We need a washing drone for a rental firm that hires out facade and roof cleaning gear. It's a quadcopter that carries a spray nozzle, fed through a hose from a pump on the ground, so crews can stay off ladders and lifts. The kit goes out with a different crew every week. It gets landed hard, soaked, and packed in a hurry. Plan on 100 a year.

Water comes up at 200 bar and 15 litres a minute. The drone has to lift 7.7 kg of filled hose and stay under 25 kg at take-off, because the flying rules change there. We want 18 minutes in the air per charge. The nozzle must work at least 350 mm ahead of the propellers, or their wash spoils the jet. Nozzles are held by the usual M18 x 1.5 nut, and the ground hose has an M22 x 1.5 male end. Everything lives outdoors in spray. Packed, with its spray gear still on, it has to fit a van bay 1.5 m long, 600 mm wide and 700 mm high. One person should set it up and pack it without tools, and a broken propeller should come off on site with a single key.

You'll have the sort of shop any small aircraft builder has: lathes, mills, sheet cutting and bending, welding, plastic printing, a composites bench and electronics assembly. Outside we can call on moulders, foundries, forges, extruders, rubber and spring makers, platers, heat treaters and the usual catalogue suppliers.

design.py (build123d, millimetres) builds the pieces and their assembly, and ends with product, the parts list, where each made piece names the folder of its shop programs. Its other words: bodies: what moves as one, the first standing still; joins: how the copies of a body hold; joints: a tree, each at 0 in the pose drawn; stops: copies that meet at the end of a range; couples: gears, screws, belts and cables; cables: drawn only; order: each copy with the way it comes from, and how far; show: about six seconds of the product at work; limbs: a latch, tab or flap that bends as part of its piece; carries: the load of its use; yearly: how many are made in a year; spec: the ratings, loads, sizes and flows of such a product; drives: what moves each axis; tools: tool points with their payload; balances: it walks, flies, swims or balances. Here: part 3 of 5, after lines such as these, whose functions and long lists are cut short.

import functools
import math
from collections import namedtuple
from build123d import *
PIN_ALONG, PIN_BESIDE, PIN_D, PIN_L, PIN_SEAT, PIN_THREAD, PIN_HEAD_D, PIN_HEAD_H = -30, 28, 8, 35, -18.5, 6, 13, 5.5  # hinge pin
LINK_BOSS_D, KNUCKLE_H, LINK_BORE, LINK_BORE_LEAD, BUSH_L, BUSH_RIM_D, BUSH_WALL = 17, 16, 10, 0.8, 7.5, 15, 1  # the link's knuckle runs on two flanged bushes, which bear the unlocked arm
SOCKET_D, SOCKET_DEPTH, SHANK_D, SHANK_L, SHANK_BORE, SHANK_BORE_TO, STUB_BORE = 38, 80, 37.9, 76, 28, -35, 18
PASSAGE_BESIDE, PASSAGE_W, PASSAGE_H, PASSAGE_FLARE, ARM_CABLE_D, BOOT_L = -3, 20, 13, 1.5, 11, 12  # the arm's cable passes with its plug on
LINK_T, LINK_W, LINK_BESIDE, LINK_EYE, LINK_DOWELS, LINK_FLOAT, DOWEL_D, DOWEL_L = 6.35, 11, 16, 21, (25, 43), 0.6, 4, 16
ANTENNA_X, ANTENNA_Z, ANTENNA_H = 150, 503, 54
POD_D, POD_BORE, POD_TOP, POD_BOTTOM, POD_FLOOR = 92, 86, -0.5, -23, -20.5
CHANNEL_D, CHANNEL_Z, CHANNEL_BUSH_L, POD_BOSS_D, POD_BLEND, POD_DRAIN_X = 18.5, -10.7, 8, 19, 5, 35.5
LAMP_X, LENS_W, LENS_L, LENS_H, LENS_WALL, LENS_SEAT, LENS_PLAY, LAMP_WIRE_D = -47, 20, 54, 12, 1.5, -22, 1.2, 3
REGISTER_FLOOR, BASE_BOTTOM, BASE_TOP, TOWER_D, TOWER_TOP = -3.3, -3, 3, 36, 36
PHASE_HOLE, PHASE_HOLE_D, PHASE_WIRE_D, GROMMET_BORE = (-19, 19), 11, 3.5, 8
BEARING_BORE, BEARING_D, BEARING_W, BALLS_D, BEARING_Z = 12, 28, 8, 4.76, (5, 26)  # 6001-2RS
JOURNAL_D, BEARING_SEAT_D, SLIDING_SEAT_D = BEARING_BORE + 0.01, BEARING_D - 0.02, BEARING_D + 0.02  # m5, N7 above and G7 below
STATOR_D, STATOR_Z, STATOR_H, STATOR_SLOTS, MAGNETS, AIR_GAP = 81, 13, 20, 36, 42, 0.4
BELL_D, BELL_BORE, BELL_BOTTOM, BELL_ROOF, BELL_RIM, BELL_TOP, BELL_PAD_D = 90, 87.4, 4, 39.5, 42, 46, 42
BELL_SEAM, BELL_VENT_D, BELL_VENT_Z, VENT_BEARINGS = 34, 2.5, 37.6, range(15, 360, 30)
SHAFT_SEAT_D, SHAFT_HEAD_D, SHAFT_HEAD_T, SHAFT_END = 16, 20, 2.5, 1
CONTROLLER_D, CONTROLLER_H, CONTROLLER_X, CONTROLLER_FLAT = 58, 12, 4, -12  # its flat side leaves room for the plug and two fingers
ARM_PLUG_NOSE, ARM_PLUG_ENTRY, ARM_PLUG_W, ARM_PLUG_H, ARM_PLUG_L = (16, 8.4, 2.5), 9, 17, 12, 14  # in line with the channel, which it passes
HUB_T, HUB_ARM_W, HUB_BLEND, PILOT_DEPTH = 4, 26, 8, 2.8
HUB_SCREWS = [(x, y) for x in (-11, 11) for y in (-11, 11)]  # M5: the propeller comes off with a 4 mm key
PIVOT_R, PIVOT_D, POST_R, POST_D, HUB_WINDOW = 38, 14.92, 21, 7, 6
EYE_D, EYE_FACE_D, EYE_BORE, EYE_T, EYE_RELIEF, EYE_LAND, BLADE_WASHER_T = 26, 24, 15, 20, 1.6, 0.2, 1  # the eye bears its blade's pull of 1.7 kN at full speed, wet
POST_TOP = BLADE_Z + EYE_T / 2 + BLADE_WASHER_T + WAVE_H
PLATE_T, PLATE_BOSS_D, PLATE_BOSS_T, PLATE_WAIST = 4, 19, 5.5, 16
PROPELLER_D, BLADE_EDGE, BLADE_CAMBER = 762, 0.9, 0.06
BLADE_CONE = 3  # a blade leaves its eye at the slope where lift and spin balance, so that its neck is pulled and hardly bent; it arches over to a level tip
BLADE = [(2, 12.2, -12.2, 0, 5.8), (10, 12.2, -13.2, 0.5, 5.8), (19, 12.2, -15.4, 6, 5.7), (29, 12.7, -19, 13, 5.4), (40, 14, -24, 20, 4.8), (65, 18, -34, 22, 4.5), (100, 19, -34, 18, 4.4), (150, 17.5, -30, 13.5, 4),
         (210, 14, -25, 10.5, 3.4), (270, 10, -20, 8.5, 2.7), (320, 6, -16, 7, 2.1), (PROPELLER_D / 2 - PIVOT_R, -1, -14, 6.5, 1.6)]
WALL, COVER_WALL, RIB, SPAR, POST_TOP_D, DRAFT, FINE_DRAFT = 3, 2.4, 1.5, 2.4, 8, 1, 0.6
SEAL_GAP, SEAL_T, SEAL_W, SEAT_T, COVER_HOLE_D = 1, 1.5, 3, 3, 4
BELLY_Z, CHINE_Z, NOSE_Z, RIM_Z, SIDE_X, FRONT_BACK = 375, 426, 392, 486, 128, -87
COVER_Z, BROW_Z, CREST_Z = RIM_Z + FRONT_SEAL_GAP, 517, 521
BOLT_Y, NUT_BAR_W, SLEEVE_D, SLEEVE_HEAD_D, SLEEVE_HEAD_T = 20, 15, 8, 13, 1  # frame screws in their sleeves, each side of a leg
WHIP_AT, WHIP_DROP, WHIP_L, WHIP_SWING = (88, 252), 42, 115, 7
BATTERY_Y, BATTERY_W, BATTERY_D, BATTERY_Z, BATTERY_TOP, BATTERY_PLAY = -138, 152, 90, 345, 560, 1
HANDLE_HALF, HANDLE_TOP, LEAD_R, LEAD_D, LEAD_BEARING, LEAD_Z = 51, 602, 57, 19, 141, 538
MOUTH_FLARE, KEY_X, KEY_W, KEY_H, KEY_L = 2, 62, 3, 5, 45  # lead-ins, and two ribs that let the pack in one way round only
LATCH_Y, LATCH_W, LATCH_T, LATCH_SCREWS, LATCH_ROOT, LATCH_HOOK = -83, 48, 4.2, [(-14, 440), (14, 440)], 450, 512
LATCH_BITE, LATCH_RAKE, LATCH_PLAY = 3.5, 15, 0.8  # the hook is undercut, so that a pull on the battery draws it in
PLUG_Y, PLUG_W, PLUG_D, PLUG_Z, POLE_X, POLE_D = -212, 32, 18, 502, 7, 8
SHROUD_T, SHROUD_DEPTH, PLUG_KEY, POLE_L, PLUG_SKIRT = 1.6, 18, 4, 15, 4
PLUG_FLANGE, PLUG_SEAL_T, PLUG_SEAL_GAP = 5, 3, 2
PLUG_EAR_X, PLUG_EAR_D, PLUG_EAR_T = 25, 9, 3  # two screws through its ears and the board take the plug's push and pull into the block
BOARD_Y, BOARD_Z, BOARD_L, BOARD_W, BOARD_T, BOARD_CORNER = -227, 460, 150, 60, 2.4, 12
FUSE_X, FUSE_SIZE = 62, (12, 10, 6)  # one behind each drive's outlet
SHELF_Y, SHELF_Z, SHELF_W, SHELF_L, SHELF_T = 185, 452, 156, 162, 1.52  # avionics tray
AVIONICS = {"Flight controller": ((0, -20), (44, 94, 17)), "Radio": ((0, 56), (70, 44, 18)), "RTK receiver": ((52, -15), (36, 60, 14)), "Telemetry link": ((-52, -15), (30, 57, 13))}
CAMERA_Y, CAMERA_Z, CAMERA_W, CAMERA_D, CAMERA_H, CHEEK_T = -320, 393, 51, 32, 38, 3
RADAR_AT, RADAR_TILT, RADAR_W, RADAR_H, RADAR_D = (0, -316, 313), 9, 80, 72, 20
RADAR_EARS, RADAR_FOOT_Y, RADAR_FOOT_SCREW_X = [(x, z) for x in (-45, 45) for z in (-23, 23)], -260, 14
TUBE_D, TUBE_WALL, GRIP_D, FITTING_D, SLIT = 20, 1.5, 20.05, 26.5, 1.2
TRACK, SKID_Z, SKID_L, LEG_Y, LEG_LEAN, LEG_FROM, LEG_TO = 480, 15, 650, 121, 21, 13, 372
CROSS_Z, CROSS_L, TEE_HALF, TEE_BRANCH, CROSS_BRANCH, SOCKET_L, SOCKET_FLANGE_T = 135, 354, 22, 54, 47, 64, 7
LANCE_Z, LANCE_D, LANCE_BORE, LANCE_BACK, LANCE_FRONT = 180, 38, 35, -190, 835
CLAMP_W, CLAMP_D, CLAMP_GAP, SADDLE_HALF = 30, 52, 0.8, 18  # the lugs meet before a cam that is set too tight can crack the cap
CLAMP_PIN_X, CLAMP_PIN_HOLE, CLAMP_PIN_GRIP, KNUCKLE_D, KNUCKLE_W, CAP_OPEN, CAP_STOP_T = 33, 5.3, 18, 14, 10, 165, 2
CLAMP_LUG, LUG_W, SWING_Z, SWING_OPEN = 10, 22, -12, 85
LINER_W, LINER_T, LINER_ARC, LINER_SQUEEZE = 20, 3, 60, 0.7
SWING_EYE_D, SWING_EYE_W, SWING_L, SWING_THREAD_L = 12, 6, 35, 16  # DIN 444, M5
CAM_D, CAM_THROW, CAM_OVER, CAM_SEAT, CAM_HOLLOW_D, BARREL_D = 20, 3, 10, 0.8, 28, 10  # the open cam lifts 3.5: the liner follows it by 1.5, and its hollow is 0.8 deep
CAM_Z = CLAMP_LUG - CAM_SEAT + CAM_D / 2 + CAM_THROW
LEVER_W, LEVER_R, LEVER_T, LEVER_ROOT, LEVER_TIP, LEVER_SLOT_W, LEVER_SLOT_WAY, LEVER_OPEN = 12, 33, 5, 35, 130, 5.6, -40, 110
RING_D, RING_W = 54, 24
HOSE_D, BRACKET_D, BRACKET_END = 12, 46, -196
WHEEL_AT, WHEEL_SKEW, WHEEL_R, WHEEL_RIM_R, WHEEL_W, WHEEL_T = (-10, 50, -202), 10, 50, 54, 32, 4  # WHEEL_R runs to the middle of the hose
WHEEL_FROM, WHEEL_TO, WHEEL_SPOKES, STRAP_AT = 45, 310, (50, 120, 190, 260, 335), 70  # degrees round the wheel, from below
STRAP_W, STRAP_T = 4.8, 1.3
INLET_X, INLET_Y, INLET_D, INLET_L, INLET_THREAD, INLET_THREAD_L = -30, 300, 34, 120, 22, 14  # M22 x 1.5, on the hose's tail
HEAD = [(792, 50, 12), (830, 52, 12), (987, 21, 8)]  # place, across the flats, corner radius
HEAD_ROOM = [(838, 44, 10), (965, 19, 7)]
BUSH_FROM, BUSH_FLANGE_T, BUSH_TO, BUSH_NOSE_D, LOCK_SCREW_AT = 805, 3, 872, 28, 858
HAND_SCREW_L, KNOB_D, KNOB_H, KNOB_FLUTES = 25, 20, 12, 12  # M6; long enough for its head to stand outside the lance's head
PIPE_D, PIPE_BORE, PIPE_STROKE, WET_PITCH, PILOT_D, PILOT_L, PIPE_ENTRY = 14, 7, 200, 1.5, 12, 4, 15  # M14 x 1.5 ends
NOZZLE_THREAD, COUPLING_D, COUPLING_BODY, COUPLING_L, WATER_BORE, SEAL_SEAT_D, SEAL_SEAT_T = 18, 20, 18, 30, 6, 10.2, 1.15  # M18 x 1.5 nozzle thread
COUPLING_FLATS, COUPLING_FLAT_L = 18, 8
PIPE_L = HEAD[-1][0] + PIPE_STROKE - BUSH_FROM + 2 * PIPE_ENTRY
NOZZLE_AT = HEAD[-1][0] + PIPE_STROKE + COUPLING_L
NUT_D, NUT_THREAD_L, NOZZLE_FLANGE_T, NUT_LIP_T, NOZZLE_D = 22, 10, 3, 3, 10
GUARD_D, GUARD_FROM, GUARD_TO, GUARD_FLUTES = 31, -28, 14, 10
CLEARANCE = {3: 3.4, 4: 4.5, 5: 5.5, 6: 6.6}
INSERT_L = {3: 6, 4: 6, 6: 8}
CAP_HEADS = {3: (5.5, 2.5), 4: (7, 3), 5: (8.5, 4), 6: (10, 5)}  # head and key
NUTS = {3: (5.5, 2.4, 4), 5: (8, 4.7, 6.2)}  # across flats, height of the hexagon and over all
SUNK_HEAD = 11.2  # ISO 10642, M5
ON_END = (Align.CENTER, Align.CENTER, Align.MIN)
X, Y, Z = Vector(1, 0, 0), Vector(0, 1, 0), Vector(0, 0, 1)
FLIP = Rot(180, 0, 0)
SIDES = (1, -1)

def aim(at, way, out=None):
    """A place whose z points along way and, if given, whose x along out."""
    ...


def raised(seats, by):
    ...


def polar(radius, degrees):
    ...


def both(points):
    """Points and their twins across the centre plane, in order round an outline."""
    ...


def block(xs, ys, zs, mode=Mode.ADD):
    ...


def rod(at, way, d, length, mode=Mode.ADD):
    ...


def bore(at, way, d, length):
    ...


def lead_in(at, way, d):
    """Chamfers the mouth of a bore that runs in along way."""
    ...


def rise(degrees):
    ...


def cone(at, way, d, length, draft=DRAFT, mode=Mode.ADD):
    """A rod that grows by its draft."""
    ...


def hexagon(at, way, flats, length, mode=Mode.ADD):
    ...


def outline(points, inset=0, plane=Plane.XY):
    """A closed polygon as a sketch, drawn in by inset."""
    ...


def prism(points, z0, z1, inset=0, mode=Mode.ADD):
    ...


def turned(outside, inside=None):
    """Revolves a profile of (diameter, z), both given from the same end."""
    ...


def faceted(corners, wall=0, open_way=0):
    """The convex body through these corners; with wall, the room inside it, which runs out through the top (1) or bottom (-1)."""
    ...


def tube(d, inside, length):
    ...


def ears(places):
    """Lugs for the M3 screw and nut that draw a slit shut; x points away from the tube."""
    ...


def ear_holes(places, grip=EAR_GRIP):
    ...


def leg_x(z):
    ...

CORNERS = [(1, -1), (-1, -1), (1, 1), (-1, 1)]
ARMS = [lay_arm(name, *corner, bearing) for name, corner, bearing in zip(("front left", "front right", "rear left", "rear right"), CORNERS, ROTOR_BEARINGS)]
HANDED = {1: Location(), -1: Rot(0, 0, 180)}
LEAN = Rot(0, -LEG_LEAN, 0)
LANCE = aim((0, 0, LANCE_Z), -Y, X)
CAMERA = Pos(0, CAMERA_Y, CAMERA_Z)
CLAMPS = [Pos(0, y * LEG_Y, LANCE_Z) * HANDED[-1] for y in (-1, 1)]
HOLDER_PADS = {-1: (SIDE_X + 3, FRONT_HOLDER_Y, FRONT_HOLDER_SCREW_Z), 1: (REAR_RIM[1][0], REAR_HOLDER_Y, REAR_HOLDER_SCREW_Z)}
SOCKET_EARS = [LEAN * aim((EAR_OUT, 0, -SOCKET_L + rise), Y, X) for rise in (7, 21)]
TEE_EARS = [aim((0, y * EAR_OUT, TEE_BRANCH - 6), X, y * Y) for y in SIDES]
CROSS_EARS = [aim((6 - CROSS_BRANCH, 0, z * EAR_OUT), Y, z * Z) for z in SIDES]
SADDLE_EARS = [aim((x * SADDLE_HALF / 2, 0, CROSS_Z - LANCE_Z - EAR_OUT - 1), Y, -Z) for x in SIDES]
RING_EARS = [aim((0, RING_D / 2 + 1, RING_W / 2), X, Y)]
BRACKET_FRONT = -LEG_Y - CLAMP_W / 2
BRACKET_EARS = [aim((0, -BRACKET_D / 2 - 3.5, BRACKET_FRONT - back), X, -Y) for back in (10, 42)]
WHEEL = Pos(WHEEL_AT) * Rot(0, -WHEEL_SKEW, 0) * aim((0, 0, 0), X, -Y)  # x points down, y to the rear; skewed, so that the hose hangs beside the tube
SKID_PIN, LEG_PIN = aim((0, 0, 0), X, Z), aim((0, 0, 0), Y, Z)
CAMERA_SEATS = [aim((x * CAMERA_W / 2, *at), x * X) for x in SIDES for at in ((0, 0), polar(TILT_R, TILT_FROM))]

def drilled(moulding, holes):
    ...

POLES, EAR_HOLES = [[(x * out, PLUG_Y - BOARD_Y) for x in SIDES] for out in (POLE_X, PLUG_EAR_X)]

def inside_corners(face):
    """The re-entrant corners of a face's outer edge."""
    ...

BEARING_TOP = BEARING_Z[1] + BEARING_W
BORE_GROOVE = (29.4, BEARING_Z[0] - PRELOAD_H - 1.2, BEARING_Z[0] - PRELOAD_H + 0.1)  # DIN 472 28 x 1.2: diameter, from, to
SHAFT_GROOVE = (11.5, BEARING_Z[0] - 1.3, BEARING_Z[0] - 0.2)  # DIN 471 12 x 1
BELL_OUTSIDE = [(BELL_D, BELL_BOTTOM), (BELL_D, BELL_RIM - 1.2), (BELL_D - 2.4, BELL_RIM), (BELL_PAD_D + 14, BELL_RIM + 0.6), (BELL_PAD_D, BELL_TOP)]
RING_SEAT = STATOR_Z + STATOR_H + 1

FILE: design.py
BELL_INSIDE = [(BELL_BORE + 0.6, BELL_BOTTOM), (BELL_BORE, BELL_BOTTOM + 0.5), (BELL_BORE, RING_SEAT), (BELL_BORE - 2.4, RING_SEAT), (BELL_BORE - 2.4, BELL_ROOF), (SHAFT_SEAT_D, BELL_ROOF), (SHAFT_SEAT_D, BELL_TOP)]
BELL_GROOVE = (BELL_D - 1, BELL_SEAM + 0.5, BELL_SEAM + 1.3)


def make_motor_bell():
    with BuildPart() as bell:
        turned(BELL_OUTSIDE, BELL_INSIDE)
        add(Pos(0, 0, BELL_GROOVE[1]) * tube(BELL_D + 1, BELL_GROOVE[0], BELL_GROOVE[2] - BELL_GROOVE[1]), mode=Mode.SUBTRACT)
        with Locations(*[Rot(0, 0, turn) for turn in VENT_BEARINGS]):
            bore((BELL_D / 2 + 1, 0, BELL_VENT_Z), -X, BELL_VENT_D, 5)
        for at in HUB_SCREWS:
            bore((*at, BELL_ROOF), Z, 5, BELL_TOP)
    return bell.part


SHAFT_OUTSIDE = [(BEARING_BORE - 0.8, SHAFT_END), (JOURNAL_D, SHAFT_END + 0.4), (JOURNAL_D, BEARING_TOP), (SHAFT_SEAT_D - 1, BEARING_TOP), (SHAFT_SEAT_D + 0.04, BEARING_TOP + 1), (SHAFT_SEAT_D + 0.04, BELL_TOP),
                 (SHAFT_HEAD_D - 0.05, BELL_TOP), (SHAFT_HEAD_D - 0.05, BELL_TOP + SHAFT_HEAD_T - 0.5), (SHAFT_HEAD_D - 1.05, BELL_TOP + SHAFT_HEAD_T)]


def make_motor_shaft():
    """Its head holds the bell down against the thrust and centres the propeller hub"""
    with BuildPart() as shaft:
        turned(SHAFT_OUTSIDE)
        add(Pos(0, 0, SHAFT_GROOVE[1]) * tube(BEARING_D, SHAFT_GROOVE[0], SHAFT_GROOVE[2] - SHAFT_GROOVE[1]), mode=Mode.SUBTRACT)
    return shaft.part


PIVOTS, POSTS = [(x * PIVOT_R, 0) for x in SIDES], [(x * POST_R, 0) for x in SIDES]


def hub_plan():
    with BuildSketch() as plan:
        Circle(BELL_PAD_D / 2)
        SlotCenterToCenter(2 * PIVOT_R, HUB_ARM_W)
        fillet(inside_corners(plan.face()), HUB_BLEND)
    return plan.sketch


def make_propeller_hub():
    """The blades turn on its two outer posts; a bridge joins the inner ones."""
    with BuildPart() as hub:
        extrude(Pos(0, 0, BELL_TOP) * hub_plan(), amount=HUB_T, dir=Z)
        block((-POST_R, POST_R), (-POST_D / 2, POST_D / 2), (BELL_TOP, POST_TOP - HUB_WINDOW))
        for posts, d, thread in ((PIVOTS, PIVOT_D, 5), (POSTS, POST_D, 4)):
            for at in posts:
                rod((*at, BELL_TOP), Z, d, POST_TOP - BELL_TOP)
                bore((*at, BELL_TOP), Z, thread, POST_TOP - BELL_TOP)
        bore((0, 0, BELL_TOP), Z, SHAFT_HEAD_D, PILOT_DEPTH)
        for at in HUB_SCREWS:
            bore((*at, BELL_TOP), Z, CLEARANCE[5], HUB_T)
    return hub.part


def hub_plate_plan():
    with BuildSketch() as plan:
        Rectangle(2 * PIVOT_R, PLATE_WAIST)
        with Locations(*PIVOTS):
            Circle(HUB_ARM_W / 2)
        fillet(inside_corners(plan.face()), HUB_BLEND)
    return plan.sketch


def make_hub_plate():
    with BuildPart() as plate:
        extrude(hub_plate_plan(), amount=PLATE_T, dir=Z)
        for at in PIVOTS:
            rod((*at, 0), Z, PLATE_BOSS_D, PLATE_BOSS_T)
        with Locations(*[(*at, PLATE_BOSS_T) for at in PIVOTS]):
            CounterSinkHole(CLEARANCE[5] / 2, SUNK_HEAD / 2, counter_sink_angle=90)
        with Locations(*POSTS):
            Hole(CLEARANCE[4] / 2)
    return plate.part


def blade_line(station, hand, layer):
    """Points from leading to trailing edge on the back (layer 1), the camber line (0) or the face (-1); hand 1 turns anticlockwise."""
    x, lead, trail, pitch, thick = station
    blend = min(max(x - EYE_D / 2, 0) / 30, 1)  # the shank's flat oval grows into a cambered aerofoil
    arch, points = x * rise(BLADE_CONE) * (1 - x / (2 * BLADE[-1][0])), []
    for share in (0, 0.05, 0.15, 0.3, 0.5, 0.7, 0.87, 1):
        y = lead + (trail - lead) * share
        swell = blend * 2.85 * share**0.6 * (1 - share) ** 1.05 + (1 - blend) * (4 * share * (1 - share)) ** 0.35
        camber = blend * 4 * BLADE_CAMBER * (lead - trail) * share * (1 - share)
        points.append(Vector(x, hand * y, arch + y * rise(pitch) + camber + layer * (BLADE_EDGE + (thick - BLADE_EDGE) * swell) / 2))
    return points


def blade_edge(points):
    return Edge.make_spline(points, parameters=[0, 0.09, 0.2, 0.34, 0.52, 0.71, 0.87, 1])


def eye_blank(wider):
    rim = [(EYE_D + wider - 0.2, EYE_T / 2 - 2), (EYE_FACE_D + wider, EYE_T / 2)]
    with BuildPart() as eye:
        turned([*[(d, -z) for d, z in rim[::-1]], (EYE_D + wider, 0), *rim])
    return eye.part


@functools.cache
def blade_moulding():
    """A 30 x 11 inch folding blade about its pivot; blades are weighed and paired within 0.1 g."""
    sections = []
    for station in BLADE:
        back, face = blade_line(station, 1, 1), blade_line(station, 1, -1)
        sections.append(Face(Wire([blade_edge(back), Edge.make_line(back[-1], face[-1]), blade_edge(face), Edge.make_line(face[0], back[0])])))
    with BuildPart() as piece:
        add(eye_blank(0))
        add(Pos(-EYE_RELIEF - 1, 0, 0) * eye_blank(2), mode=Mode.INTERSECT)  # thinner toward the shank, where it bears least, so that no lump forms there
        loft(sections)
        for way in (Z, -Z):
            cone((0, 0, 0), way, EYE_BORE - 0.4, EYE_T / 2, FINE_DRAFT, Mode.SUBTRACT)  # cored for the reamer
            split(bisect_by=Plane(origin=(EYE_LAND - EYE_D / 2, 0, 0), z_dir=X - way * rise(DRAFT)))  # a land for the gate
    return piece.part


def blade_of(hand):
    with BuildPart() as piece:
        add(blade_moulding() if hand > 0 else mirror(blade_moulding(), Plane.XZ, mode=Mode.PRIVATE))
    return piece.part


EYE_HOLE = ((0, 0, EYE_T / 2), -Z, EYE_BORE, EYE_T)  # reamed, so that it bears on its post over a wide arc


def make_blade_ccw():
    return drilled(blade_of(1), [EYE_HOLE])


def make_blade_cw():
    return drilled(blade_of(-1), [EYE_HOLE])


def lens_dome(wall):
    with BuildPart() as dome:
        with BuildSketch():
            SlotOverall(LENS_L - 2 * wall, LENS_W - 2 * wall, rotation=90)
        extrude(amount=LENS_H - wall, taper=5)
        fillet(dome.edges().group_by(Axis.Z)[-1], 6 - wall)
    return dome.part


def make_lamp_lens():
    with BuildPart() as lens:
        add(lens_dome(0))
        add(lens_dome(LENS_WALL), mode=Mode.SUBTRACT)
    return lens.part


# ======== Lance

CLAMP_PINS = [(-CLAMP_PIN_X, 0), (CLAMP_PIN_X, SWING_Z)]  # of the cap and of the swing bolt


def clamp_half(way):
    """Half of the ring round the lance, above (1) or below (-1) its axis."""
    with BuildPart() as half:
        rod((0, -CLAMP_W / 2, 0), Y, CLAMP_D, CLAMP_W)
        split(bisect_by=Plane.XY.offset(way * CLAMP_GAP), keep=Keep.TOP if way > 0 else Keep.BOTTOM)
    return half.part


def knuckle(way, width):
    """A half's side of the hinge, with its web."""
    rod((-CLAMP_PIN_X, -width / 2, 0), Y, KNUCKLE_D, width)
    extrude(outline([(-CLAMP_PIN_X - 4, way * 5.5), (-18, way * 18), (-20, way * CLAMP_GAP), (-CLAMP_PIN_X, way * CLAMP_GAP)], plane=Plane.XZ), amount=width / 2, both=True)


def make_clamp_saddle():
    drop, fork = CROSS_Z - LANCE_Z, SWING_EYE_W / 2 + 0.3
    with BuildPart() as saddle:
        add(clamp_half(-1))
        extrude(outline(both([(SADDLE_HALF, drop), (SADDLE_HALF, -30), (CLAMP_D / 2 - 1, -6)]), plane=Plane.XZ), amount=CLAMP_W / 2, both=True)
        rod((-SADDLE_HALF, 0, drop), X, CLAMP_W - 1, 2 * SADDLE_HALF)
        knuckle(-1, CLAMP_W)
        block((-CLAMP_PIN_X - 1, -CLAMP_D / 2), (-KNUCKLE_W / 2 - CAP_STOP_T, KNUCKLE_W / 2 + CAP_STOP_T), (-KNUCKLE_D / 2 - 0.5 - CAP_STOP_T, -KNUCKLE_D / 2))  # the open cap rests on this lip
        bore((-CLAMP_PIN_X, -KNUCKLE_W / 2 - 0.3, 0), Y, KNUCKLE_D + 1, KNUCKLE_W + 0.6)
        with BuildSketch(Plane.XZ) as lug:
            add(outline([(LANCE_D / 2, -CLAMP_GAP), (CLAMP_PIN_X + KNUCKLE_D / 2, -CLAMP_GAP), (CLAMP_PIN_X + KNUCKLE_D / 2, SWING_Z - KNUCKLE_D / 2), (LANCE_D / 2, SWING_Z - KNUCKLE_D / 2)]))
            fillet(lug.vertices().group_by(Axis.X)[-1].sort_by(Axis.Y)[0], KNUCKLE_D / 2)
        extrude(amount=LUG_W / 2, both=True)
        block((CLAMP_PIN_X - SWING_EYE_D / 2 - 0.5, CLAMP_D), (-fork, fork), (2 * SWING_Z, 0), Mode.SUBTRACT)
        ears(SADDLE_EARS)
        bore((0, -CLAMP_W, 0), Y, LANCE_D + 0.05, 2 * CLAMP_W)
        bore((-CLAMP_D, 0, drop), X, GRIP_D, 2 * CLAMP_D)
        for x in SIDES:
            lead_in((x * SADDLE_HALF, 0, drop), -x * X, GRIP_D)
        block((-CLAMP_D, CLAMP_D), (-SLIT / 2, SLIT / 2), (drop - 30, drop), Mode.SUBTRACT)
        ear_holes(SADDLE_EARS)
        for x, z in CLAMP_PINS:
            bore((x, -CLAMP_W, z), Y, CLAMP_PIN_HOLE, 2 * CLAMP_W)
            bore((x, CLAMP_PIN_GRIP / 2, z), Y, CAP_HEADS[5][0] + 0.7, CLAMP_W)
            hexagon((x, -CLAMP_PIN_GRIP / 2, z), -Y, NUTS[5][0] + 0.3, CLAMP_W, Mode.SUBTRACT)
    return saddle.part


def make_clamp_cap():
    """Its forked lug has a hollow for the cam, which keeps the bolt from swinging out while the lever is shut."""
    end = CLAMP_PIN_X + KNUCKLE_D / 2
    with BuildPart() as cap:
        add(clamp_half(1))
        bore((-CLAMP_PIN_X, -CLAMP_W, 0), Y, KNUCKLE_D + 1, 2 * CLAMP_W)
        knuckle(1, KNUCKLE_W)
        extrude(outline([(LANCE_D / 2, CLAMP_GAP), (end, CLAMP_GAP), (end, CLAMP_LUG - 3), (end - 2.5, CLAMP_LUG), (LANCE_D / 2, CLAMP_LUG)], plane=Plane.XZ), amount=LUG_W / 2, both=True)
        bore((CLAMP_PIN_X, -CLAMP_W, CLAMP_LUG - CAM_SEAT + CAM_HOLLOW_D / 2), Y, CAM_HOLLOW_D, 2 * CLAMP_W)
        with BuildSketch():
            SlotCenterPoint((end, 0), (CLAMP_PIN_X, 0), LEVER_SLOT_W)
        extrude(amount=CLAMP_LUG, mode=Mode.SUBTRACT)
        bore((0, -CLAMP_W, 0), Y, LANCE_D + 0.05, 2 * CLAMP_W)
        bore((-CLAMP_PIN_X, -CLAMP_W, 0), Y, CLAMP_PIN_HOLE, 2 * CLAMP_W)
        add(liner(0.3), mode=Mode.SUBTRACT)
    return cap.part


def liner(play=0):
    """Rubber in the crown of a cap, drawn free. The barrel nut is set so that the shut lever squeezes it, with 40 N at the handle"""
    with BuildPart() as pad:
        with BuildSketch(Plane.YZ.rotated((0, -LINER_ARC / 2 - 3 * play, 0))):
            with Locations((0, LANCE_D / 2 - LINER_SQUEEZE)):
                Rectangle(LINER_W + 2 * play, LINER_T, align=(Align.CENTER, Align.MIN))
        revolve(axis=Axis.Y, revolution_arc=LINER_ARC + 6 * play)
    return pad.part


def lever_side():
    """About the barrel nut: the cam, just past its high point, and the handle that lies round the cap."""
    centre = Vector(-CLAMP_PIN_X, -CAM_Z)
    with BuildSketch() as side:
        with Locations(polar(CAM_THROW, CAM_OVER - 90)):
            Circle(CAM_D / 2)
        with BuildLine(mode=Mode.PRIVATE) as spine:
            CenterArc(centre, LEVER_R, LEVER_ROOT, LEVER_TIP - LEVER_ROOT)
        SlotArc(spine.edge(), LEVER_T)
        with Locations(centre + Vector(*polar(CLAMP_D / 2 + 6, LEVER_TIP))):
            Circle(6)  # the tip rests on the cap
        fillet(inside_corners(side.face()), 3.5)
    return side.sketch


def make_cam_lever():
    with BuildPart() as lever:
        extrude(lever_side(), amount=LEVER_W / 2, both=True)
        Hole(BARREL_D / 2 + 0.015)
        with Locations(Rot(0, 0, LEVER_SLOT_WAY)):
            block((0, CAM_D), (-CAM_D, CAM_D), (-LEVER_SLOT_W / 2, LEVER_SLOT_W / 2), Mode.SUBTRACT)
    return lever.part


def make_lance_tube():
    return tube(LANCE_D, LANCE_BORE, LANCE_FRONT - LANCE_BACK)


def make_limiter_ring():
    with BuildPart() as ring:
        Cylinder(RING_D / 2, RING_W, align=ON_END)
        chamfer(ring.edges().filter_by(GeomType.CIRCLE), 2)
        ears(RING_EARS)
        Hole(LANCE_D / 2 + 0.025)
        for z, way in ((0, Z), (RING_W, -Z)):
            lead_in((0, 0, z), way, LANCE_D)
        block((-SLIT / 2, SLIT / 2), (0, RING_D), (0, RING_W), Mode.SUBTRACT)
        ear_holes(RING_EARS)
    return ring.part


def strap_path():
    """Over the hose and round the wheel's rim, in a plane through the wheel's axis."""
    inner, half = WHEEL_R - HOSE_D / 2 - WHEEL_T, WHEEL_W / 2
    with BuildSketch() as path:
        add(outline([(r, z) for z, r in both([(half, inner), (half, WHEEL_RIM_R - 2), (2, WHEEL_R + HOSE_D / 2)])]))
        fillet(path.vertices(), 1)
    return path.sketch


def strap_ring():
    with BuildPart() as ring:
        with BuildSketch(Plane.XZ.rotated((0, 0, STRAP_AT))):
            offset(strap_path(), amount=STRAP_T)
            add(strap_path(), mode=Mode.SUBTRACT)
        extrude(amount=STRAP_W / 2, both=True)
    return ring.part


def make_hose_strap():
    """Grips the hose on the wheel; it is eased while the extension is set."""
    with BuildPart() as strap:
        add(strap_ring())
        with Locations(Rot(0, 0, STRAP_AT)):
            block((WHEEL_R - 7, WHEEL_R), (-4, 4), (-WHEEL_W / 2 - 0.5, -WHEEL_W / 2 - 6))
    return strap.part


def make_hose_bracket():
    """Ends the lance's forward travel. The hose is wrapped over its wheel, which bears the hanging weight in place of the fittings."""
    floor, half = WHEEL_R - HOSE_D / 2, WHEEL_W / 2
    with BuildPart() as wheel:
        with BuildSketch(Plane.XZ.rotated((0, 0, WHEEL_FROM))):
            add(outline([(r, z) for z, r in both([(half, floor - WHEEL_T), (half, WHEEL_RIM_R), (half - WHEEL_T, WHEEL_RIM_R), (HOSE_D / 2 + 1, floor + 2), (HOSE_D / 4, floor)])]))
        revolve(axis=Axis.Z, revolution_arc=WHEEL_TO - WHEEL_FROM)
        with Locations(*[Rot(0, 0, turn) for turn in WHEEL_SPOKES]):
            block((0, floor - 1), (-WHEEL_T / 2, WHEEL_T / 2), (-half / 2, half / 2))
        Cylinder(2 * WHEEL_T, half)
        with BuildSketch(Plane.XZ.rotated((0, 0, STRAP_AT))):  # notches in the flanges, for the strap
            offset(strap_path(), amount=2 * STRAP_T)
            add(strap_path(), mode=Mode.SUBTRACT)
        extrude(amount=STRAP_W / 2 + 0.5, both=True, mode=Mode.SUBTRACT)
    with BuildPart() as bracket:
        add(WHEEL * wheel.part)
        rod((0, 0, BRACKET_FRONT), -Z, BRACKET_D, BRACKET_FRONT - BRACKET_END)
        add(faceted([(x, y, z) for x, y, end in ((-20, 8, 32), (6, 20, 32), (-4, 30, 26), (-21, 30, 26)) for z in (BRACKET_END, BRACKET_END + end)]))  # the wheel's foot
        ears(BRACKET_EARS)
        bore((0, 0, LANCE_BACK), Z, LANCE_D + 0.05, BRACKET_FRONT - LANCE_BACK)
        lead_in((0, 0, BRACKET_FRONT), -Z, LANCE_D)
        cone((0, 0, LANCE_BACK), -Z, LANCE_BORE - 1, LANCE_BACK - BRACKET_END, 25, Mode.SUBTRACT)
        block((-SLIT / 2, SLIT / 2), (-BRACKET_D, 0), (BRACKET_END, BRACKET_FRONT), Mode.SUBTRACT)
        ear_holes(BRACKET_EARS)
    return bracket.part


def make_lance_head():
    with BuildPart() as head:
        for stations, mode in ((HEAD, Mode.ADD), (HEAD_ROOM, Mode.SUBTRACT)):
            for z, flats, radius in stations:
                with BuildSketch(Plane.XY.offset(z)):
                    RectangleRounded(flats, flats, radius, rotation=45)
            loft(ruled=True, mode=mode)
        bore((0, 0, HEAD[0][0]), Z, LANCE_D + 0.3, HEAD_ROOM[0][0] - HEAD[0][0])
        bore((0, 0, HEAD[0][0]), Z, PIPE_D + 0.5, HEAD[-1][0] - HEAD[0][0])
        bore((0, 0, LOCK_SCREW_AT), -Y, CLEARANCE[6] + 1, 40)
    return head.part


BUSH_BORE = PIPE_D + 0.1
BUSH_OUTSIDE = [(LANCE_BORE - 2.15, BUSH_FROM), (LANCE_BORE - 0.15, BUSH_FROM + 1), (LANCE_BORE - 0.15, LANCE_FRONT), (LANCE_D, LANCE_FRONT), (LANCE_D, LANCE_FRONT + BUSH_FLANGE_T),
                (BUSH_NOSE_D, LANCE_FRONT + BUSH_FLANGE_T), (BUSH_NOSE_D, BUSH_TO - 1), (BUSH_NOSE_D - 2, BUSH_TO)]
BUSH_INSIDE = [(BUSH_BORE, BUSH_FROM), (BUSH_BORE, BUSH_TO - 0.5), (BUSH_BORE + 1, BUSH_TO)]


def make_lance_bush():
    """Guides the extension tube and takes its lock screw"""
    with BuildPart() as bush:
        turned(BUSH_OUTSIDE, BUSH_INSIDE)
        bore((0, 0, LOCK_SCREW_AT), -Y, 6, BUSH_NOSE_D)
    return bush.part


PIPE_END = [(PILOT_D - 0.4, 0), (PILOT_D, 0.2), (PILOT_D, PILOT_L), (PIPE_D, PILOT_L + 1)]


def make_extension_tube():
    with BuildPart() as pipe:
        turned(PIPE_END + [(d, PIPE_L - z) for d, z in PIPE_END[::-1]], [(PIPE_BORE, 0), (PIPE_BORE, PIPE_L)])
    return pipe.part


COUPLING_RELIEF = (NOZZLE_THREAD - 2.3, COUPLING_BODY, COUPLING_BODY + 3)
COUPLING_OUTSIDE = [(COUPLING_D - 1, 0), (COUPLING_D, 0.5), (COUPLING_D, COUPLING_BODY), (NOZZLE_THREAD, COUPLING_BODY), (NOZZLE_THREAD, COUPLING_L - 1), (NOZZLE_THREAD - 2, COUPLING_L)]
COUPLING_THREAD_L = PIPE_ENTRY - 1.5 * WET_PITCH  # the tap's lead lies beside the tube's pilot, so that the tube seats on the O-ring
COUPLING_INSIDE = [(PIPE_D, 0), (PIPE_D, COUPLING_THREAD_L), (PIPE_D - WET_PITCH, COUPLING_THREAD_L), (PIPE_D - WET_PITCH, PIPE_ENTRY), (SEAL_SEAT_D, PIPE_ENTRY), (SEAL_SEAT_D, PIPE_ENTRY + SEAL_SEAT_T),
                   (WATER_BORE, PIPE_ENTRY + SEAL_SEAT_T), (WATER_BORE, COUPLING_L - SEAL_SEAT_T), (SEAL_SEAT_D, COUPLING_L - SEAL_SEAT_T), (SEAL_SEAT_D, COUPLING_L)]


def make_water_coupling():
    """One holds the nozzle, its twin takes the hose; each is set on the tube with a spanner and thread lock, and an O-ring seals each face"""
    with BuildPart() as coupling:
        turned(COUPLING_OUTSIDE, COUPLING_INSIDE)
        add(Pos(0, 0, COUPLING_RELIEF[1]) * tube(COUPLING_D, COUPLING_RELIEF[0], COUPLING_RELIEF[2] - COUPLING_RELIEF[1]), mode=Mode.SUBTRACT)
        for y in SIDES:
            block((-COUPLING_D, COUPLING_D), (y * COUPLING_FLATS / 2, y * COUPLING_D), (0, COUPLING_FLAT_L), Mode.SUBTRACT)
    return coupling.part


NUT_TOP = NOZZLE_FLANGE_T + NUT_LIP_T
NUT_OUTSIDE = [(NUT_D - 1, -NUT_THREAD_L), (NUT_D, 0.5 - NUT_THREAD_L), (NUT_D, NUT_TOP - 0.5), (NUT_D - 1, NUT_TOP)]
NUT_RELIEF = (NOZZLE_THREAD + 0.3, -0.5, NOZZLE_FLANGE_T - 0.5)  # the thread runs out in it, so that the nut seats on the nozzle's flange
NUT_INSIDE = [(NOZZLE_THREAD, -NUT_THREAD_L), (NOZZLE_THREAD, NUT_RELIEF[1]), (NOZZLE_THREAD - WET_PITCH, NUT_RELIEF[1]), (NOZZLE_THREAD - WET_PITCH, NOZZLE_FLANGE_T), (NOZZLE_D + 0.4, NOZZLE_FLANGE_T), (NOZZLE_D + 0.4, NUT_TOP)]


def make_nozzle_nut():
    """Clamps the nozzle's flange on the coupling, at z = 0"""
    with BuildPart() as nut:
        turned(NUT_OUTSIDE, NUT_INSIDE)
        bore((0, 0, NUT_RELIEF[1]), Z, NUT_RELIEF[0], NUT_RELIEF[2] - NUT_RELIEF[1])
    return nut.part


def make_nozzle_guard():
    with BuildPart() as guard:
        turned([(GUARD_D - 6, GUARD_FROM), (GUARD_D - 1, GUARD_FROM + 9), (GUARD_D, GUARD_TO - 3), (GUARD_D - 4, GUARD_TO)], [(NUT_D + 0.2, GUARD_FROM), (NUT_D + 0.2, NUT_TOP), (NOZZLE_D + 4, NUT_TOP), (NOZZLE_D + 9, GUARD_TO)])
        with PolarLocations(GUARD_D / 2 + 0.5, GUARD_FLUTES):
            bore((0, 0, GUARD_FROM), Z, 4, 34)
    return guard.part


# ======== Bought units

def keyed(width, depth, corner):
    """Section of a plug: two cut corners let it in one way round only."""
    x, y = width / 2, depth / 2
    return [(-x, -y), (x - corner, -y), (x, corner - y), (x, y - corner), (x - corner, y), (-x, y)]


def make_stator():
    """8120 stator with its coils, on an aluminium spider"""
    yoke = STATOR_D / 2 - 12
    with BuildPart() as stator:
        with BuildSketch(Plane.XY.offset(STATOR_Z)):
            Circle(STATOR_D / 2)
            with PolarLocations(STATOR_D / 2, STATOR_SLOTS, 180 / STATOR_SLOTS):
                Rectangle(2 * (STATOR_D / 2 - yoke), 1.2, mode=Mode.SUBTRACT)
            with PolarLocations((TOWER_D / 2 + yoke) / 2, 6):
                Circle(3, mode=Mode.SUBTRACT)
            Circle(TOWER_D / 2, mode=Mode.SUBTRACT)
        extrude(amount=STATOR_H)
        with PolarLocations(yoke + 0.5, STATOR_SLOTS):
            block((0, 9.5), (-1.8, 1.8), (STATOR_Z - 4, STATOR_Z + STATOR_H + 4))
    return stator.part


def make_magnet_ring():
    """Steel ring lined with magnets"""
    inner, back = STATOR_D / 2 + AIR_GAP, BELL_BORE / 2 - 1.2
    with BuildPart() as ring:
        with BuildSketch(Plane.XY.offset(STATOR_Z - 1)):
            Circle(BELL_BORE / 2 - 0.04)
            Circle(inner, mode=Mode.SUBTRACT)
            with PolarLocations(inner, MAGNETS):
                Rectangle(2 * (back - inner), 1, mode=Mode.SUBTRACT)
        extrude(amount=RING_SEAT - STATOR_Z + 1)
    return ring.part


def make_speed_controller():
    """Potted, with its three capacitors and the keyed socket for the arm's cable"""
    mouth = CONTROLLER_FLAT - ARM_PLUG_ENTRY
    with BuildPart() as controller:
        rod((CONTROLLER_X, 0, POD_FLOOR), Z, CONTROLLER_D, CONTROLLER_H)
        chamfer(controller.edges().group_by(Axis.Z)[-1], 1)
        split(bisect_by=Plane.YZ.offset(CONTROLLER_FLAT))
        for y in (-12, 0, 12):
            rod((CONTROLLER_X, y, POD_FLOOR + CONTROLLER_H - 1), X, 10, 20)
        block((mouth, CONTROLLER_FLAT + 6), (-9.5, 9.5), (CHANNEL_Z - ARM_PLUG_H / 2, CHANNEL_Z + ARM_PLUG_H / 2))
        extrude(outline(keyed(*ARM_PLUG_NOSE), plane=Plane.YZ.shift_origin((0, 0, CHANNEL_Z)).offset(mouth)), amount=ARM_PLUG_ENTRY, dir=X, mode=Mode.SUBTRACT)
    return controller.part


def make_arm_plug():
    """Moulded on the end of the arm's cable, about its shoulder; it goes in along x"""
    with BuildPart() as plug:
        with BuildSketch(Plane.YZ):
            SlotOverall(ARM_PLUG_W, ARM_PLUG_H)
        extrude(amount=-ARM_PLUG_L)
        extrude(outline(keyed(*ARM_PLUG_NOSE), 0.1, Plane.YZ), amount=ARM_PLUG_ENTRY - 0.3, dir=X)
    return plug.part


def make_grommet():
    rim, lip = PHASE_HOLE_D + 3, 1.2
    with BuildPart() as grommet:
        turned([(rim, -lip), (rim, 0), (PHASE_HOLE_D, 0), (PHASE_HOLE_D, BASE_TOP), (rim, BASE_TOP), (rim, BASE_TOP + lip)], [(GROMMET_BORE, -lip), (GROMMET_BORE, BASE_TOP + lip)])
    return grommet.part


def make_lamp():
    with BuildPart() as lamp:
        with BuildSketch():
            SlotOverall(LENS_L - 6, LENS_W - 6, rotation=90)
        extrude(amount=1.2)
        with GridLocations(0, 14, 1, 3):
            Box(5, 5, 3, align=ON_END)
    return lamp.part


def ball_track(play=0, mode=Mode.ADD):
    with Locations((0, 0, BEARING_W / 2)):
        Torus((BEARING_D + BEARING_BORE) / 4, BALLS_D / 2 + play, mode=mode)

def make_bearing_inner():
    with BuildPart() as ring:
        add(tube(17.1, BEARING_BORE, BEARING_W))
        ball_track(0.06, Mode.SUBTRACT)
    return ring.part


def make_bearing_outer():
    with BuildPart() as ring:
        turned([(BEARING_D, 0), (BEARING_D, BEARING_W)], [(22.9, 0), (22.9, 0.3), (17.3, 0.3), (17.3, BEARING_W - 0.3), (22.9, BEARING_W - 0.3), (22.9, BEARING_W)])
        ball_track()
    return ring.part


def make_shaft_circlip():
    inner = SHAFT_GROOVE[0] / 2
    with BuildPart() as ring:
        with BuildSketch():
            with Locations((0, 0.4)):
                Circle(inner + 1.4)
            with Locations((0, -inner - 0.8)):
                RectangleRounded(10, 4, 1)
            Circle(inner, mode=Mode.SUBTRACT)
            Rectangle(3.3, 2 * inner, align=(Align.CENTER, Align.MAX), mode=Mode.SUBTRACT)
            with Locations(*both([(3.3, -inner - 1)])):
                Circle(0.85, mode=Mode.SUBTRACT)
        extrude(amount=1)
    return ring.part


def make_bore_circlip():
    outer = BORE_GROOVE[0] / 2
    with BuildPart() as ring:
        with BuildSketch():
            Circle(outer)
            with Locations((0, -0.6)):
                Circle(outer - 2.3, mode=Mode.SUBTRACT)
            with Locations(*both([(4.5, 3.4 - outer)])):
                Circle(2.2)
                Circle(1, mode=Mode.SUBTRACT)
            Rectangle(5.4, 2 * outer, align=(Align.CENTER, Align.MAX), mode=Mode.SUBTRACT)
        extrude(amount=1.2)
    return ring.part


def wave_washer(outside, inside, thickness, height):
    rise = (height - thickness) / 2
    rims = [Edge.make_spline([(*polar(d / 2, turn), rise + polar(rise, 3 * turn)[0]) for turn in range(0, 360, 10)], periodic=True) for d in (inside, outside)]
    with BuildPart() as washer:
        extrude(Face.make_surface_from_curves(*rims), amount=thickness, dir=Z)
    return washer.part


def make_frame_sleeve():
    """Carries a frame screw's preload past the leg socket and the block's floor to the beam"""
    with BuildPart() as sleeve:
        turned([(SLEEVE_HEAD_D, -SLEEVE_HEAD_T), (SLEEVE_HEAD_D, 0), (SLEEVE_D, 0), (SLEEVE_D, SOCKET_FLANGE_T + WALL)], [(CLEARANCE[5], -SLEEVE_HEAD_T), (CLEARANCE[5], SOCKET_FLANGE_T + WALL)])
    return sleeve.part


def make_cable_boot():
    """Moulded on the arm's cable where its cores part. It anchors the cable and seals the stub's inner end"""
    with BuildPart() as boot:
        turned([(SHANK_BORE + 2.4, 0), (SHANK_BORE + 2.4, BOOT_L - 4), (SHANK_BORE - 1, BOOT_L)], [(ARM_CABLE_D, 0), (ARM_CABLE_D, BOOT_L)])
    return boot.part


ARCH = Pos(0, PLUG_Y, LEAD_Z) * Rot(0, 0, LEAD_BEARING) * Pos(LEAD_R, 0, 0)
PLUG_NOSE = keyed(PLUG_W - 2 * SHROUD_T, PLUG_D - 2 * SHROUD_T, PLUG_KEY)
CONDUIT_D, CONDUIT_BORE, CONDUIT_SEAT = LEAD_D - 3, 14, 6


def make_battery():
    """The pack as sold: case, loop handle, and the elbow that its lead leaves by."""
    front, back, half = BATTERY_Y - BATTERY_D / 2, BATTERY_Y + BATTERY_D / 2, BATTERY_W / 2
    with BuildPart() as pack:
        block((-half, half), (front, back), (BATTERY_Z, BATTERY_TOP))
        fillet(pack.edges().filter_by(Axis.Z), 6)
        chamfer(pack.edges().group_by(Axis.Z)[0] + pack.edges().group_by(Axis.Z)[-1], 2)
        for x in SIDES:  # guide grooves in the front face only
            block((x * KEY_X - KEY_W, x * KEY_X + KEY_W), (front, front + KEY_H + 0.5), (BATTERY_Z, RIM_Z + 3), Mode.SUBTRACT)
        block((-55, 55), (front, front + 0.6), (BATTERY_Z + 20, BATTERY_TOP - 30), Mode.SUBTRACT)  # bare cells between the end caps
        sill = [(back + y, LATCH_HOOK - LATCH_PLAY + (y + LATCH_BITE) * rise(LATCH_RAKE)) for y in (-LATCH_BITE - 0.5, 0)]
        extrude(outline(sill + [(y, LATCH_HOOK + 14) for y, _ in sill[::-1]], plane=Plane.YZ), amount=LATCH_W / 2 + 2, both=True, mode=Mode.SUBTRACT)  # the latch's notch
        with BuildSketch(Plane.XY.offset(BATTERY_TOP - 30)):  # seam of the top cap
            with Locations((0, BATTERY_Y)):
                Rectangle(BATTERY_W, BATTERY_D)
                RectangleRounded(BATTERY_W - 1.2, BATTERY_D - 1.2, 5.4, mode=Mode.SUBTRACT)
        extrude(amount=0.8, mode=Mode.SUBTRACT)
        for x in SIDES:
            block((x * (HANDLE_HALF - 2), x * (half - 6)), (BATTERY_Y - 12, BATTERY_Y + 12), (BATTERY_TOP, BATTERY_TOP + 9))
        with BuildSketch(Plane.XZ.offset(-BATTERY_Y)):
            with BuildLine(mode=Mode.PRIVATE) as strap:
                ThreePointArc((-HANDLE_HALF - 2, BATTERY_TOP + 4), (0, HANDLE_TOP - 5), (HANDLE_HALF + 2, BATTERY_TOP + 4))
            SlotArc(strap.edge(), 4.5)
        extrude(amount=9, both=True)
        block((-50, 50), (front - 5, front + 2), (BATTERY_TOP - 22, BATTERY_TOP))  # the top cap stands out over the protection board
        for x, d in ((4, 3), (12, 3), (20, 3), (32, 9)):  # charge lamps and their button
            rod((x, front + 14, BATTERY_TOP), Z, d, 1)
        with Locations(ARCH):
            rod((LEAD_R, 0, 0), -Z, LEAD_D + 3, 13)
            block((LEAD_R - 22, LEAD_R), (-17, 4), (-13, -1))
            bore((LEAD_R, 0, 0), -Z, CONDUIT_D + 0.2, CONDUIT_SEAT)
    return pack.part


def make_battery_lead():
    """Corrugated conduit and plug. The live contacts lie sunk in the plug's nose, and a skirt sheds spray past the socket's mouth."""
    with BuildPart() as conduit:
        with BuildSketch():
            with Locations((-LEAD_R, 0)):
                Circle(CONDUIT_D / 2)
                Circle(CONDUIT_BORE / 2, mode=Mode.SUBTRACT)
        revolve(axis=Axis.Y, revolution_arc=180)
        with Locations(*[Rot(0, turn, 0) * Pos(-LEAD_R, 0, 0) for turn in range(2, 175, 5)]):
            add(tube(LEAD_D, CONDUIT_BORE + 1, 2.6))
        add(Pos(LEAD_R, 0, -CONDUIT_SEAT) * tube(CONDUIT_D, CONDUIT_BORE, CONDUIT_SEAT))
    with BuildPart() as lead:
        add(ARCH * conduit.part)
        with Locations((0, PLUG_Y, PLUG_Z)):
            add(faceted([(x * (PLUG_W / 2 + w), y * (PLUG_D / 2 + d), z) for w, d, z in ((1.4, 1.4, -PLUG_SKIRT), (1.4, 1.4, 2), (-1, 1, 18), (-5, 0.5, LEAD_Z - PLUG_Z)) for x, y in CORNERS]))
            block((-PLUG_W / 2 - 0.2, PLUG_W / 2 + 0.2), (-PLUG_D / 2 - 0.2, PLUG_D / 2 + 0.2), (-PLUG_SKIRT, 0), Mode.SUBTRACT)
        with BuildSketch(Plane.XY.shift_origin((0, PLUG_Y, 0)).offset(PLUG_Z)):
            add(outline(PLUG_NOSE, 0.2))
            with Locations(*[(x, 0) for x, _ in POLES]):
                Circle(POLE_D / 2, mode=Mode.SUBTRACT)
        extrude(amount=0.5 - SHROUD_DEPTH)
    return lead.part


def make_battery_socket():
    """Its pins, dead while the plug is out, stand in a keyed shroud."""
    height = PLUG_Z - BOARD_Z - BOARD_T
    with BuildPart() as socket:
        with BuildSketch():
            RectangleRounded(PLUG_W, PLUG_D, 3)
        extrude(amount=height)
        with BuildSketch():
            SlotCenterToCenter(2 * PLUG_EAR_X, PLUG_EAR_D)
            with GridLocations(2 * PLUG_EAR_X, 0, 2, 1):
                Circle(CLEARANCE[3] / 2, mode=Mode.SUBTRACT)
        extrude(amount=PLUG_EAR_T)
        with BuildSketch(Plane.XY.offset(COVER_Z - PLUG_SEAL_GAP - BOARD_Z - BOARD_T)):
            RectangleRounded(PLUG_W + 2 * PLUG_FLANGE, PLUG_D + 2 * PLUG_FLANGE, 3 + PLUG_FLANGE)
        extrude(amount=-1.5)
        prism(PLUG_NOSE, height - SHROUD_DEPTH, height, mode=Mode.SUBTRACT)
        for x, _ in POLES:
            rod((x, 0, 0), -Z, POLE_D, BOARD_T + 2)
            rod((x, 0, height - SHROUD_DEPTH), Z, POLE_D - 0.1, POLE_L)
    return socket.part


def make_drive_fuse():
    with BuildPart() as fuse:
        Box(*FUSE_SIZE, align=ON_END)
        chamfer(fuse.edges().filter_by(Axis.Z), 0.8)
    return fuse.part


def make_socket_gasket():
    """Squeezed by a third between the socket's flange and the cover"""
    with BuildPart() as gasket:
        with BuildSketch():
            RectangleRounded(PLUG_W + 2 * PLUG_FLANGE, PLUG_D + 2 * PLUG_FLANGE, 3 + PLUG_FLANGE)
            RectangleRounded(PLUG_W + 1, PLUG_D + 1, 3, mode=Mode.SUBTRACT)
        extrude(amount=PLUG_SEAL_T / 2, both=True)
    return gasket.part


def module(width, length, height):
    """A cased electronic unit on its underside, with a row of sockets along its top."""
    with BuildPart() as case:
        with BuildSketch():
            RectangleRounded(width, length, 3)
        extrude(amount=height)
        chamfer(case.edges().group_by(Axis.Z)[-1], 1)
        with Locations((0, length / 2 - 7, height)):
            with GridLocations(11, 0, int(width // 12), 1):
                Box(8, 4, 6, mode=Mode.SUBTRACT)
    return case.part


def make_flight_controller():
    """Carrier board with the damped inertial cube"""
    size = AVIONICS["Flight controller"][1]
    with BuildPart() as unit:
        add(module(*size))
        with Locations((0, 0, size[2])):
            Box(38, 38, 16, align=ON_END)
        chamfer(unit.edges().group_by(Axis.Z)[-1], 2)
    return unit.part


def small_case(width, length, height):
    with BuildPart() as case:
        Box(width, length, height, align=ON_END)
        fillet(case.edges().filter_by(Axis.Z), 4)
        chamfer(case.edges().group_by(Axis.Z)[-1], 2)
    return case.part


def make_antenna():
    with BuildPart() as antenna:
        turned([(6, -INSERT_L[6]), (6, 0), (29, 0), (29, 4), (28, 5), (25, ANTENNA_H - 1.5), (22, ANTENNA_H)])
    return antenna.part


def make_whip():
    with BuildPart() as whip:
        turned([(6, -INSERT_L[6]), (6, 0), (16, 0), (14, 7), (8, 8), (8, 17), (10, 18), (10, WHIP_DROP)])
        with Locations((0, 0, WHIP_DROP)):
            rod((-6, 0, 0), X, 10.5, 30)
            with Locations(aim((24, 0, 0), X)):
                Cone(4, 2.5, WHIP_L - 24, align=ON_END)
    return whip.part


def make_camera():
    with BuildPart() as camera:
        Box(CAMERA_W, CAMERA_D, CAMERA_H)
        fillet(camera.edges().filter_by(Axis.X), 7)
        block((-22, 22), (-CAMERA_D, 4 - CAMERA_D / 2), (-11, 11), Mode.SUBTRACT)
        for x, d in ((0, 14), (-15, 8), (15, 8)):  # lens and two lights
            rod((x, 0, 0), -Y, d, CAMERA_D / 2 - 1)
        with Locations(*CAMERA_SEATS):
            bore((0, 0, 0), -Z, 3, 7)
    return camera.part


def make_camera_window():
    """A clear, three-faced guard with four screws."""
    half, face = CAMERA_W / 2 - 0.5, -CAMERA_D / 2
    with BuildPart() as window:
        prism(both([(half, face), (half, face - 2), (16, face - 5)]), -14, 14)
        prism(both([(half - 3, face), (15.5, face - 3.5)]), -11, 11, mode=Mode.SUBTRACT)
        for x, z in CORNERS:
            rod((x * 15, face, z * 14), -Y, 5, 5.5)
            hexagon((x * 15, face - 5.5, z * 14), Y, 2, 1.5, Mode.SUBTRACT)
    return window.part


def make_radar():
    with BuildPart() as radar:
        Box(RADAR_W, RADAR_D, RADAR_H)
        fillet(radar.edges().filter_by(Axis.Y), 5)
        chamfer(radar.edges().group_by(Axis.Y)[0], 1.5)
        with BuildSketch(Plane.XZ.offset(-RADAR_D / 2)):
            for x, z in RADAR_EARS:
                with Locations((x * 0.92, z)):
                    RectangleRounded(17, 13, 4)
                with Locations((x, z)):
                    Circle(CLEARANCE[3] / 2, mode=Mode.SUBTRACT)
        extrude(amount=SEAT_T)
    return radar.part


def make_nozzle():
    with BuildPart() as nozzle:
        turned([(15.5, 0), (15.5, NOZZLE_FLANGE_T), (NOZZLE_D, NOZZLE_FLANGE_T), (NOZZLE_D, 11), (NOZZLE_D - 2, 12)], [(WATER_BORE, 0), (WATER_BORE, 7), (1.4, 10), (1.4, 12)])
        block((-NOZZLE_D, NOZZLE_D), (-0.9, 0.9), (11, 12), Mode.SUBTRACT)  # the slot that flattens the jet
    return nozzle.part


def make_hose_end():
    """Swivel nut and crimped ferrule"""
    with BuildPart() as end:
        hexagon((0, 0, -NUT_THREAD_L), Z, 22, NUT_THREAD_L + 6)
        rod((0, 0, 0), Z, 15, 36)
        bore((0, 0, 0), -Z, NOZZLE_THREAD, NUT_THREAD_L)
        Hole(WATER_BORE / 2)
    return end.part


def make_inlet_coupling():
    """Bend restrictor, screw-on ferrule and the hand nut that takes the ground hose."""
    nut = INLET_L - 22
    with BuildPart() as inlet:
        turned([(HOSE_D + 3, 0), (17, nut - 16), (15, nut - 16), (15, nut), (INLET_D - 4, nut), (INLET_D, nut + 3), (INLET_D, INLET_L - 2), (INLET_D - 4, INLET_L)],
               [(WATER_BORE, 0), (WATER_BORE, INLET_L - INLET_THREAD_L), (INLET_THREAD, INLET_L - INLET_THREAD_L), (INLET_THREAD, INLET_L)])
        with PolarLocations(INLET_D / 2 + 1, 10):
            bore((0, 0, nut), Z, 5, INLET_L - nut)
        with Locations(*[(0, 0, z) for z in range(5, nut - 20, 6)]):  # the restrictor's ribs
            add(tube(INLET_D, HOSE_D + 1, 2), mode=Mode.SUBTRACT)
    return inlet.part


def make_o_ring():
    with BuildPart() as ring:
        Torus((PIPE_BORE + 1.5) / 2, 1.5 / 2)
    return ring.part


def screw(size, length, head, key, socket_top):
    """A plain shank under a head given as (diameter, z)."""
    with BuildPart() as piece:
        turned([(0.77 * size, -length), (size, 0.12 * size - length), *head])
        hexagon((0, 0, socket_top), -Z, key, 0.4 * size, Mode.SUBTRACT)
    return piece.part


@functools.cache
def cap_screw(size, length):
    head, key = CAP_HEADS[size]
    return screw(size, length, [(size, 0), (head, 0), (head, 0.9 * size), (0.9 * head, size)], key, size)


@functools.cache
def button_screw(length=8):
    return screw(3, length, [(3, 0), (5.7, 0), (5.7, 0.25), (5.2, 0.66), (2.6, 1.65)], 2, 1.65)


@functools.cache
def sunk_screw():
    return screw(5, 16, [(5, (5 - SUNK_HEAD) / 2), (SUNK_HEAD, 0)], 3, 0)


def make_hand_screw():
    """Locks the extension without a key; drawn from under its knurled head"""
    with BuildPart() as piece:
        turned([(4.6, -HAND_SCREW_L), (6, 0.7 - HAND_SCREW_L), (6, 0), (KNOB_D - 2, 0), (KNOB_D, 1), (KNOB_D, KNOB_H - 1), (KNOB_D - 2, KNOB_H)])
        with PolarLocations(KNOB_D / 2 + 0.5, KNOB_FLUTES):
            bore((0, 0, 0), Z, 3, KNOB_H)
    return piece.part


def make_clamp_bolt():
    """Swing bolt, about its eye."""
    with BuildPart() as bolt:
        turned([(5, 0), (5, SWING_L - 0.6), (3.8, SWING_L)])
        rod((0, -SWING_EYE_W / 2, 0), Y, SWING_EYE_D, SWING_EYE_W)
        bore((0, -SWING_EYE_W, 0), Y, 5.05, 2 * SWING_EYE_W)
    return bolt.part


PIN_NECK_L, PIN_TIP = 2.5, 11


def make_hinge_pin():
    """ISO 7379 shoulder screw, on the end of its shoulder."""
    top = PIN_L + PIN_HEAD_H
    return screw(PIN_THREAD, PIN_TIP, [(PIN_THREAD, -PIN_NECK_L), (4.6, -PIN_NECK_L), (4.6, 0), (PIN_D - 0.03, 0), (PIN_D - 0.03, PIN_L), (PIN_HEAD_D, PIN_L), (PIN_HEAD_D, top - 0.5), (PIN_HEAD_D - 1, top)], 4, top)


def make_hinge_bush():
    """Under its flange."""
    foot = BUSH_WALL - BUSH_L
    with BuildPart() as bush:
        turned([(LINK_BORE - 0.4, foot), (LINK_BORE, foot + 0.6), (LINK_BORE, 0), (BUSH_RIM_D, 0), (BUSH_RIM_D, BUSH_WALL)], [(PIN_D, foot), (PIN_D, BUSH_WALL - 0.6), (PIN_D + 1.2, BUSH_WALL)])
    return bush.part


def lock_nut(size):
    flats, height, overall = NUTS[size]
    with BuildPart() as nut:
        hexagon((0, 0, 0), Z, flats, height)
        with Locations((0, 0, height)):
            Cone(0.47 * flats, 0.4 * flats, overall - height, align=ON_END)
        Hole(size / 2)
    return nut.part


def heat_insert(size, length=None):
    foot = -(length or INSERT_L[size])
    with BuildPart() as insert:
        turned([(size + 1, foot), (size + 1, 0)], [(size, foot), (size, 0)])
    return insert.part


def dowel(length):
    with BuildPart() as pin:
        Cylinder(DOWEL_D / 2, length, align=ON_END)
        chamfer(pin.edges().filter_by(GeomType.CIRCLE), 0.4)
    return pin.part


def make_barrel_nut():
    with BuildPart() as barrel:
        Cylinder(BARREL_D / 2, LEVER_W)
        bore((0, -BARREL_D, 0), Y, 5, 2 * BARREL_D)
        block((-0.75, 0.75), (-BARREL_D, BARREL_D), (LEVER_W / 2 - 1.5, LEVER_W), Mode.SUBTRACT)
    return barrel.part


# ======== Copies

def on_arms(frame, *places, arms=ARMS):
    return [getattr(arm, frame) * place for arm in arms for place in places or [Location()]]


def on_blades(*places):
    return [frame * place for arm in ARMS for frame in arm.blades for place in places]


def blades_of(side):
    return [frame for arm in ARMS if arm.side == side for frame in arm.blades]


LEG_FEET = [Pos(x * TRACK / 2, y * LEG_Y, SKID_Z) * HANDED[x] * LEAN for x, y in CORNERS]
LEG_SOCKETS = [Pos(x * leg_x(BELLY_Z), y * LEG_Y, BELLY_Z) * HANDED[x] for x, y in CORNERS]
CROSS_TEES = [Pos(x * leg_x(CROSS_Z), y * LEG_Y, CROSS_Z) * HANDED[x] for x, y in CORNERS]
GEAR_EARS = [frames[k] * ear for k in range(4) for frames, lugs in ((LEG_SOCKETS, SOCKET_EARS), (CROSS_TEES, CROSS_EARS), (LEG_FEET, TEE_EARS)) for ear in lugs]
TEE_PINS = [frames[k] * pin for frames, pin in ((CROSS_TEES, LEG_PIN), (LEG_FEET, SKID_PIN)) for k in range(4)]
LIMITER = LANCE * Pos(0, 0, LEG_Y - CLAMP_W / 2 - RING_W - 1)
LANCE_EARS = [LIMITER * ear for ear in RING_EARS] + [LANCE * ear for ear in BRACKET_EARS]
HOLDERS = [Pos(x * HOLDER_PADS[y][0], *HOLDER_PADS[y][1:]) * HANDED[x] for x, y in CORNERS]
CAMS = [clamp * aim((CLAMP_PIN_X, 0, CAM_Z), -Y, X) for clamp in CLAMPS]
COUPLINGS = [LANCE * Pos(0, 0, NOZZLE_AT - COUPLING_L), LANCE * Pos(0, 0, BUSH_FROM) * FLIP]
NOZZLE, HOSE_END = raised(COUPLINGS, COUPLING_L)
CAMERA_PIVOTS = [CAMERA * seat for seat in CAMERA_SEATS]
SHELF = Pos(0, SHELF_Y, SHELF_Z)
LAMP = Pos(LAMP_X, 0, LENS_SEAT) * FLIP
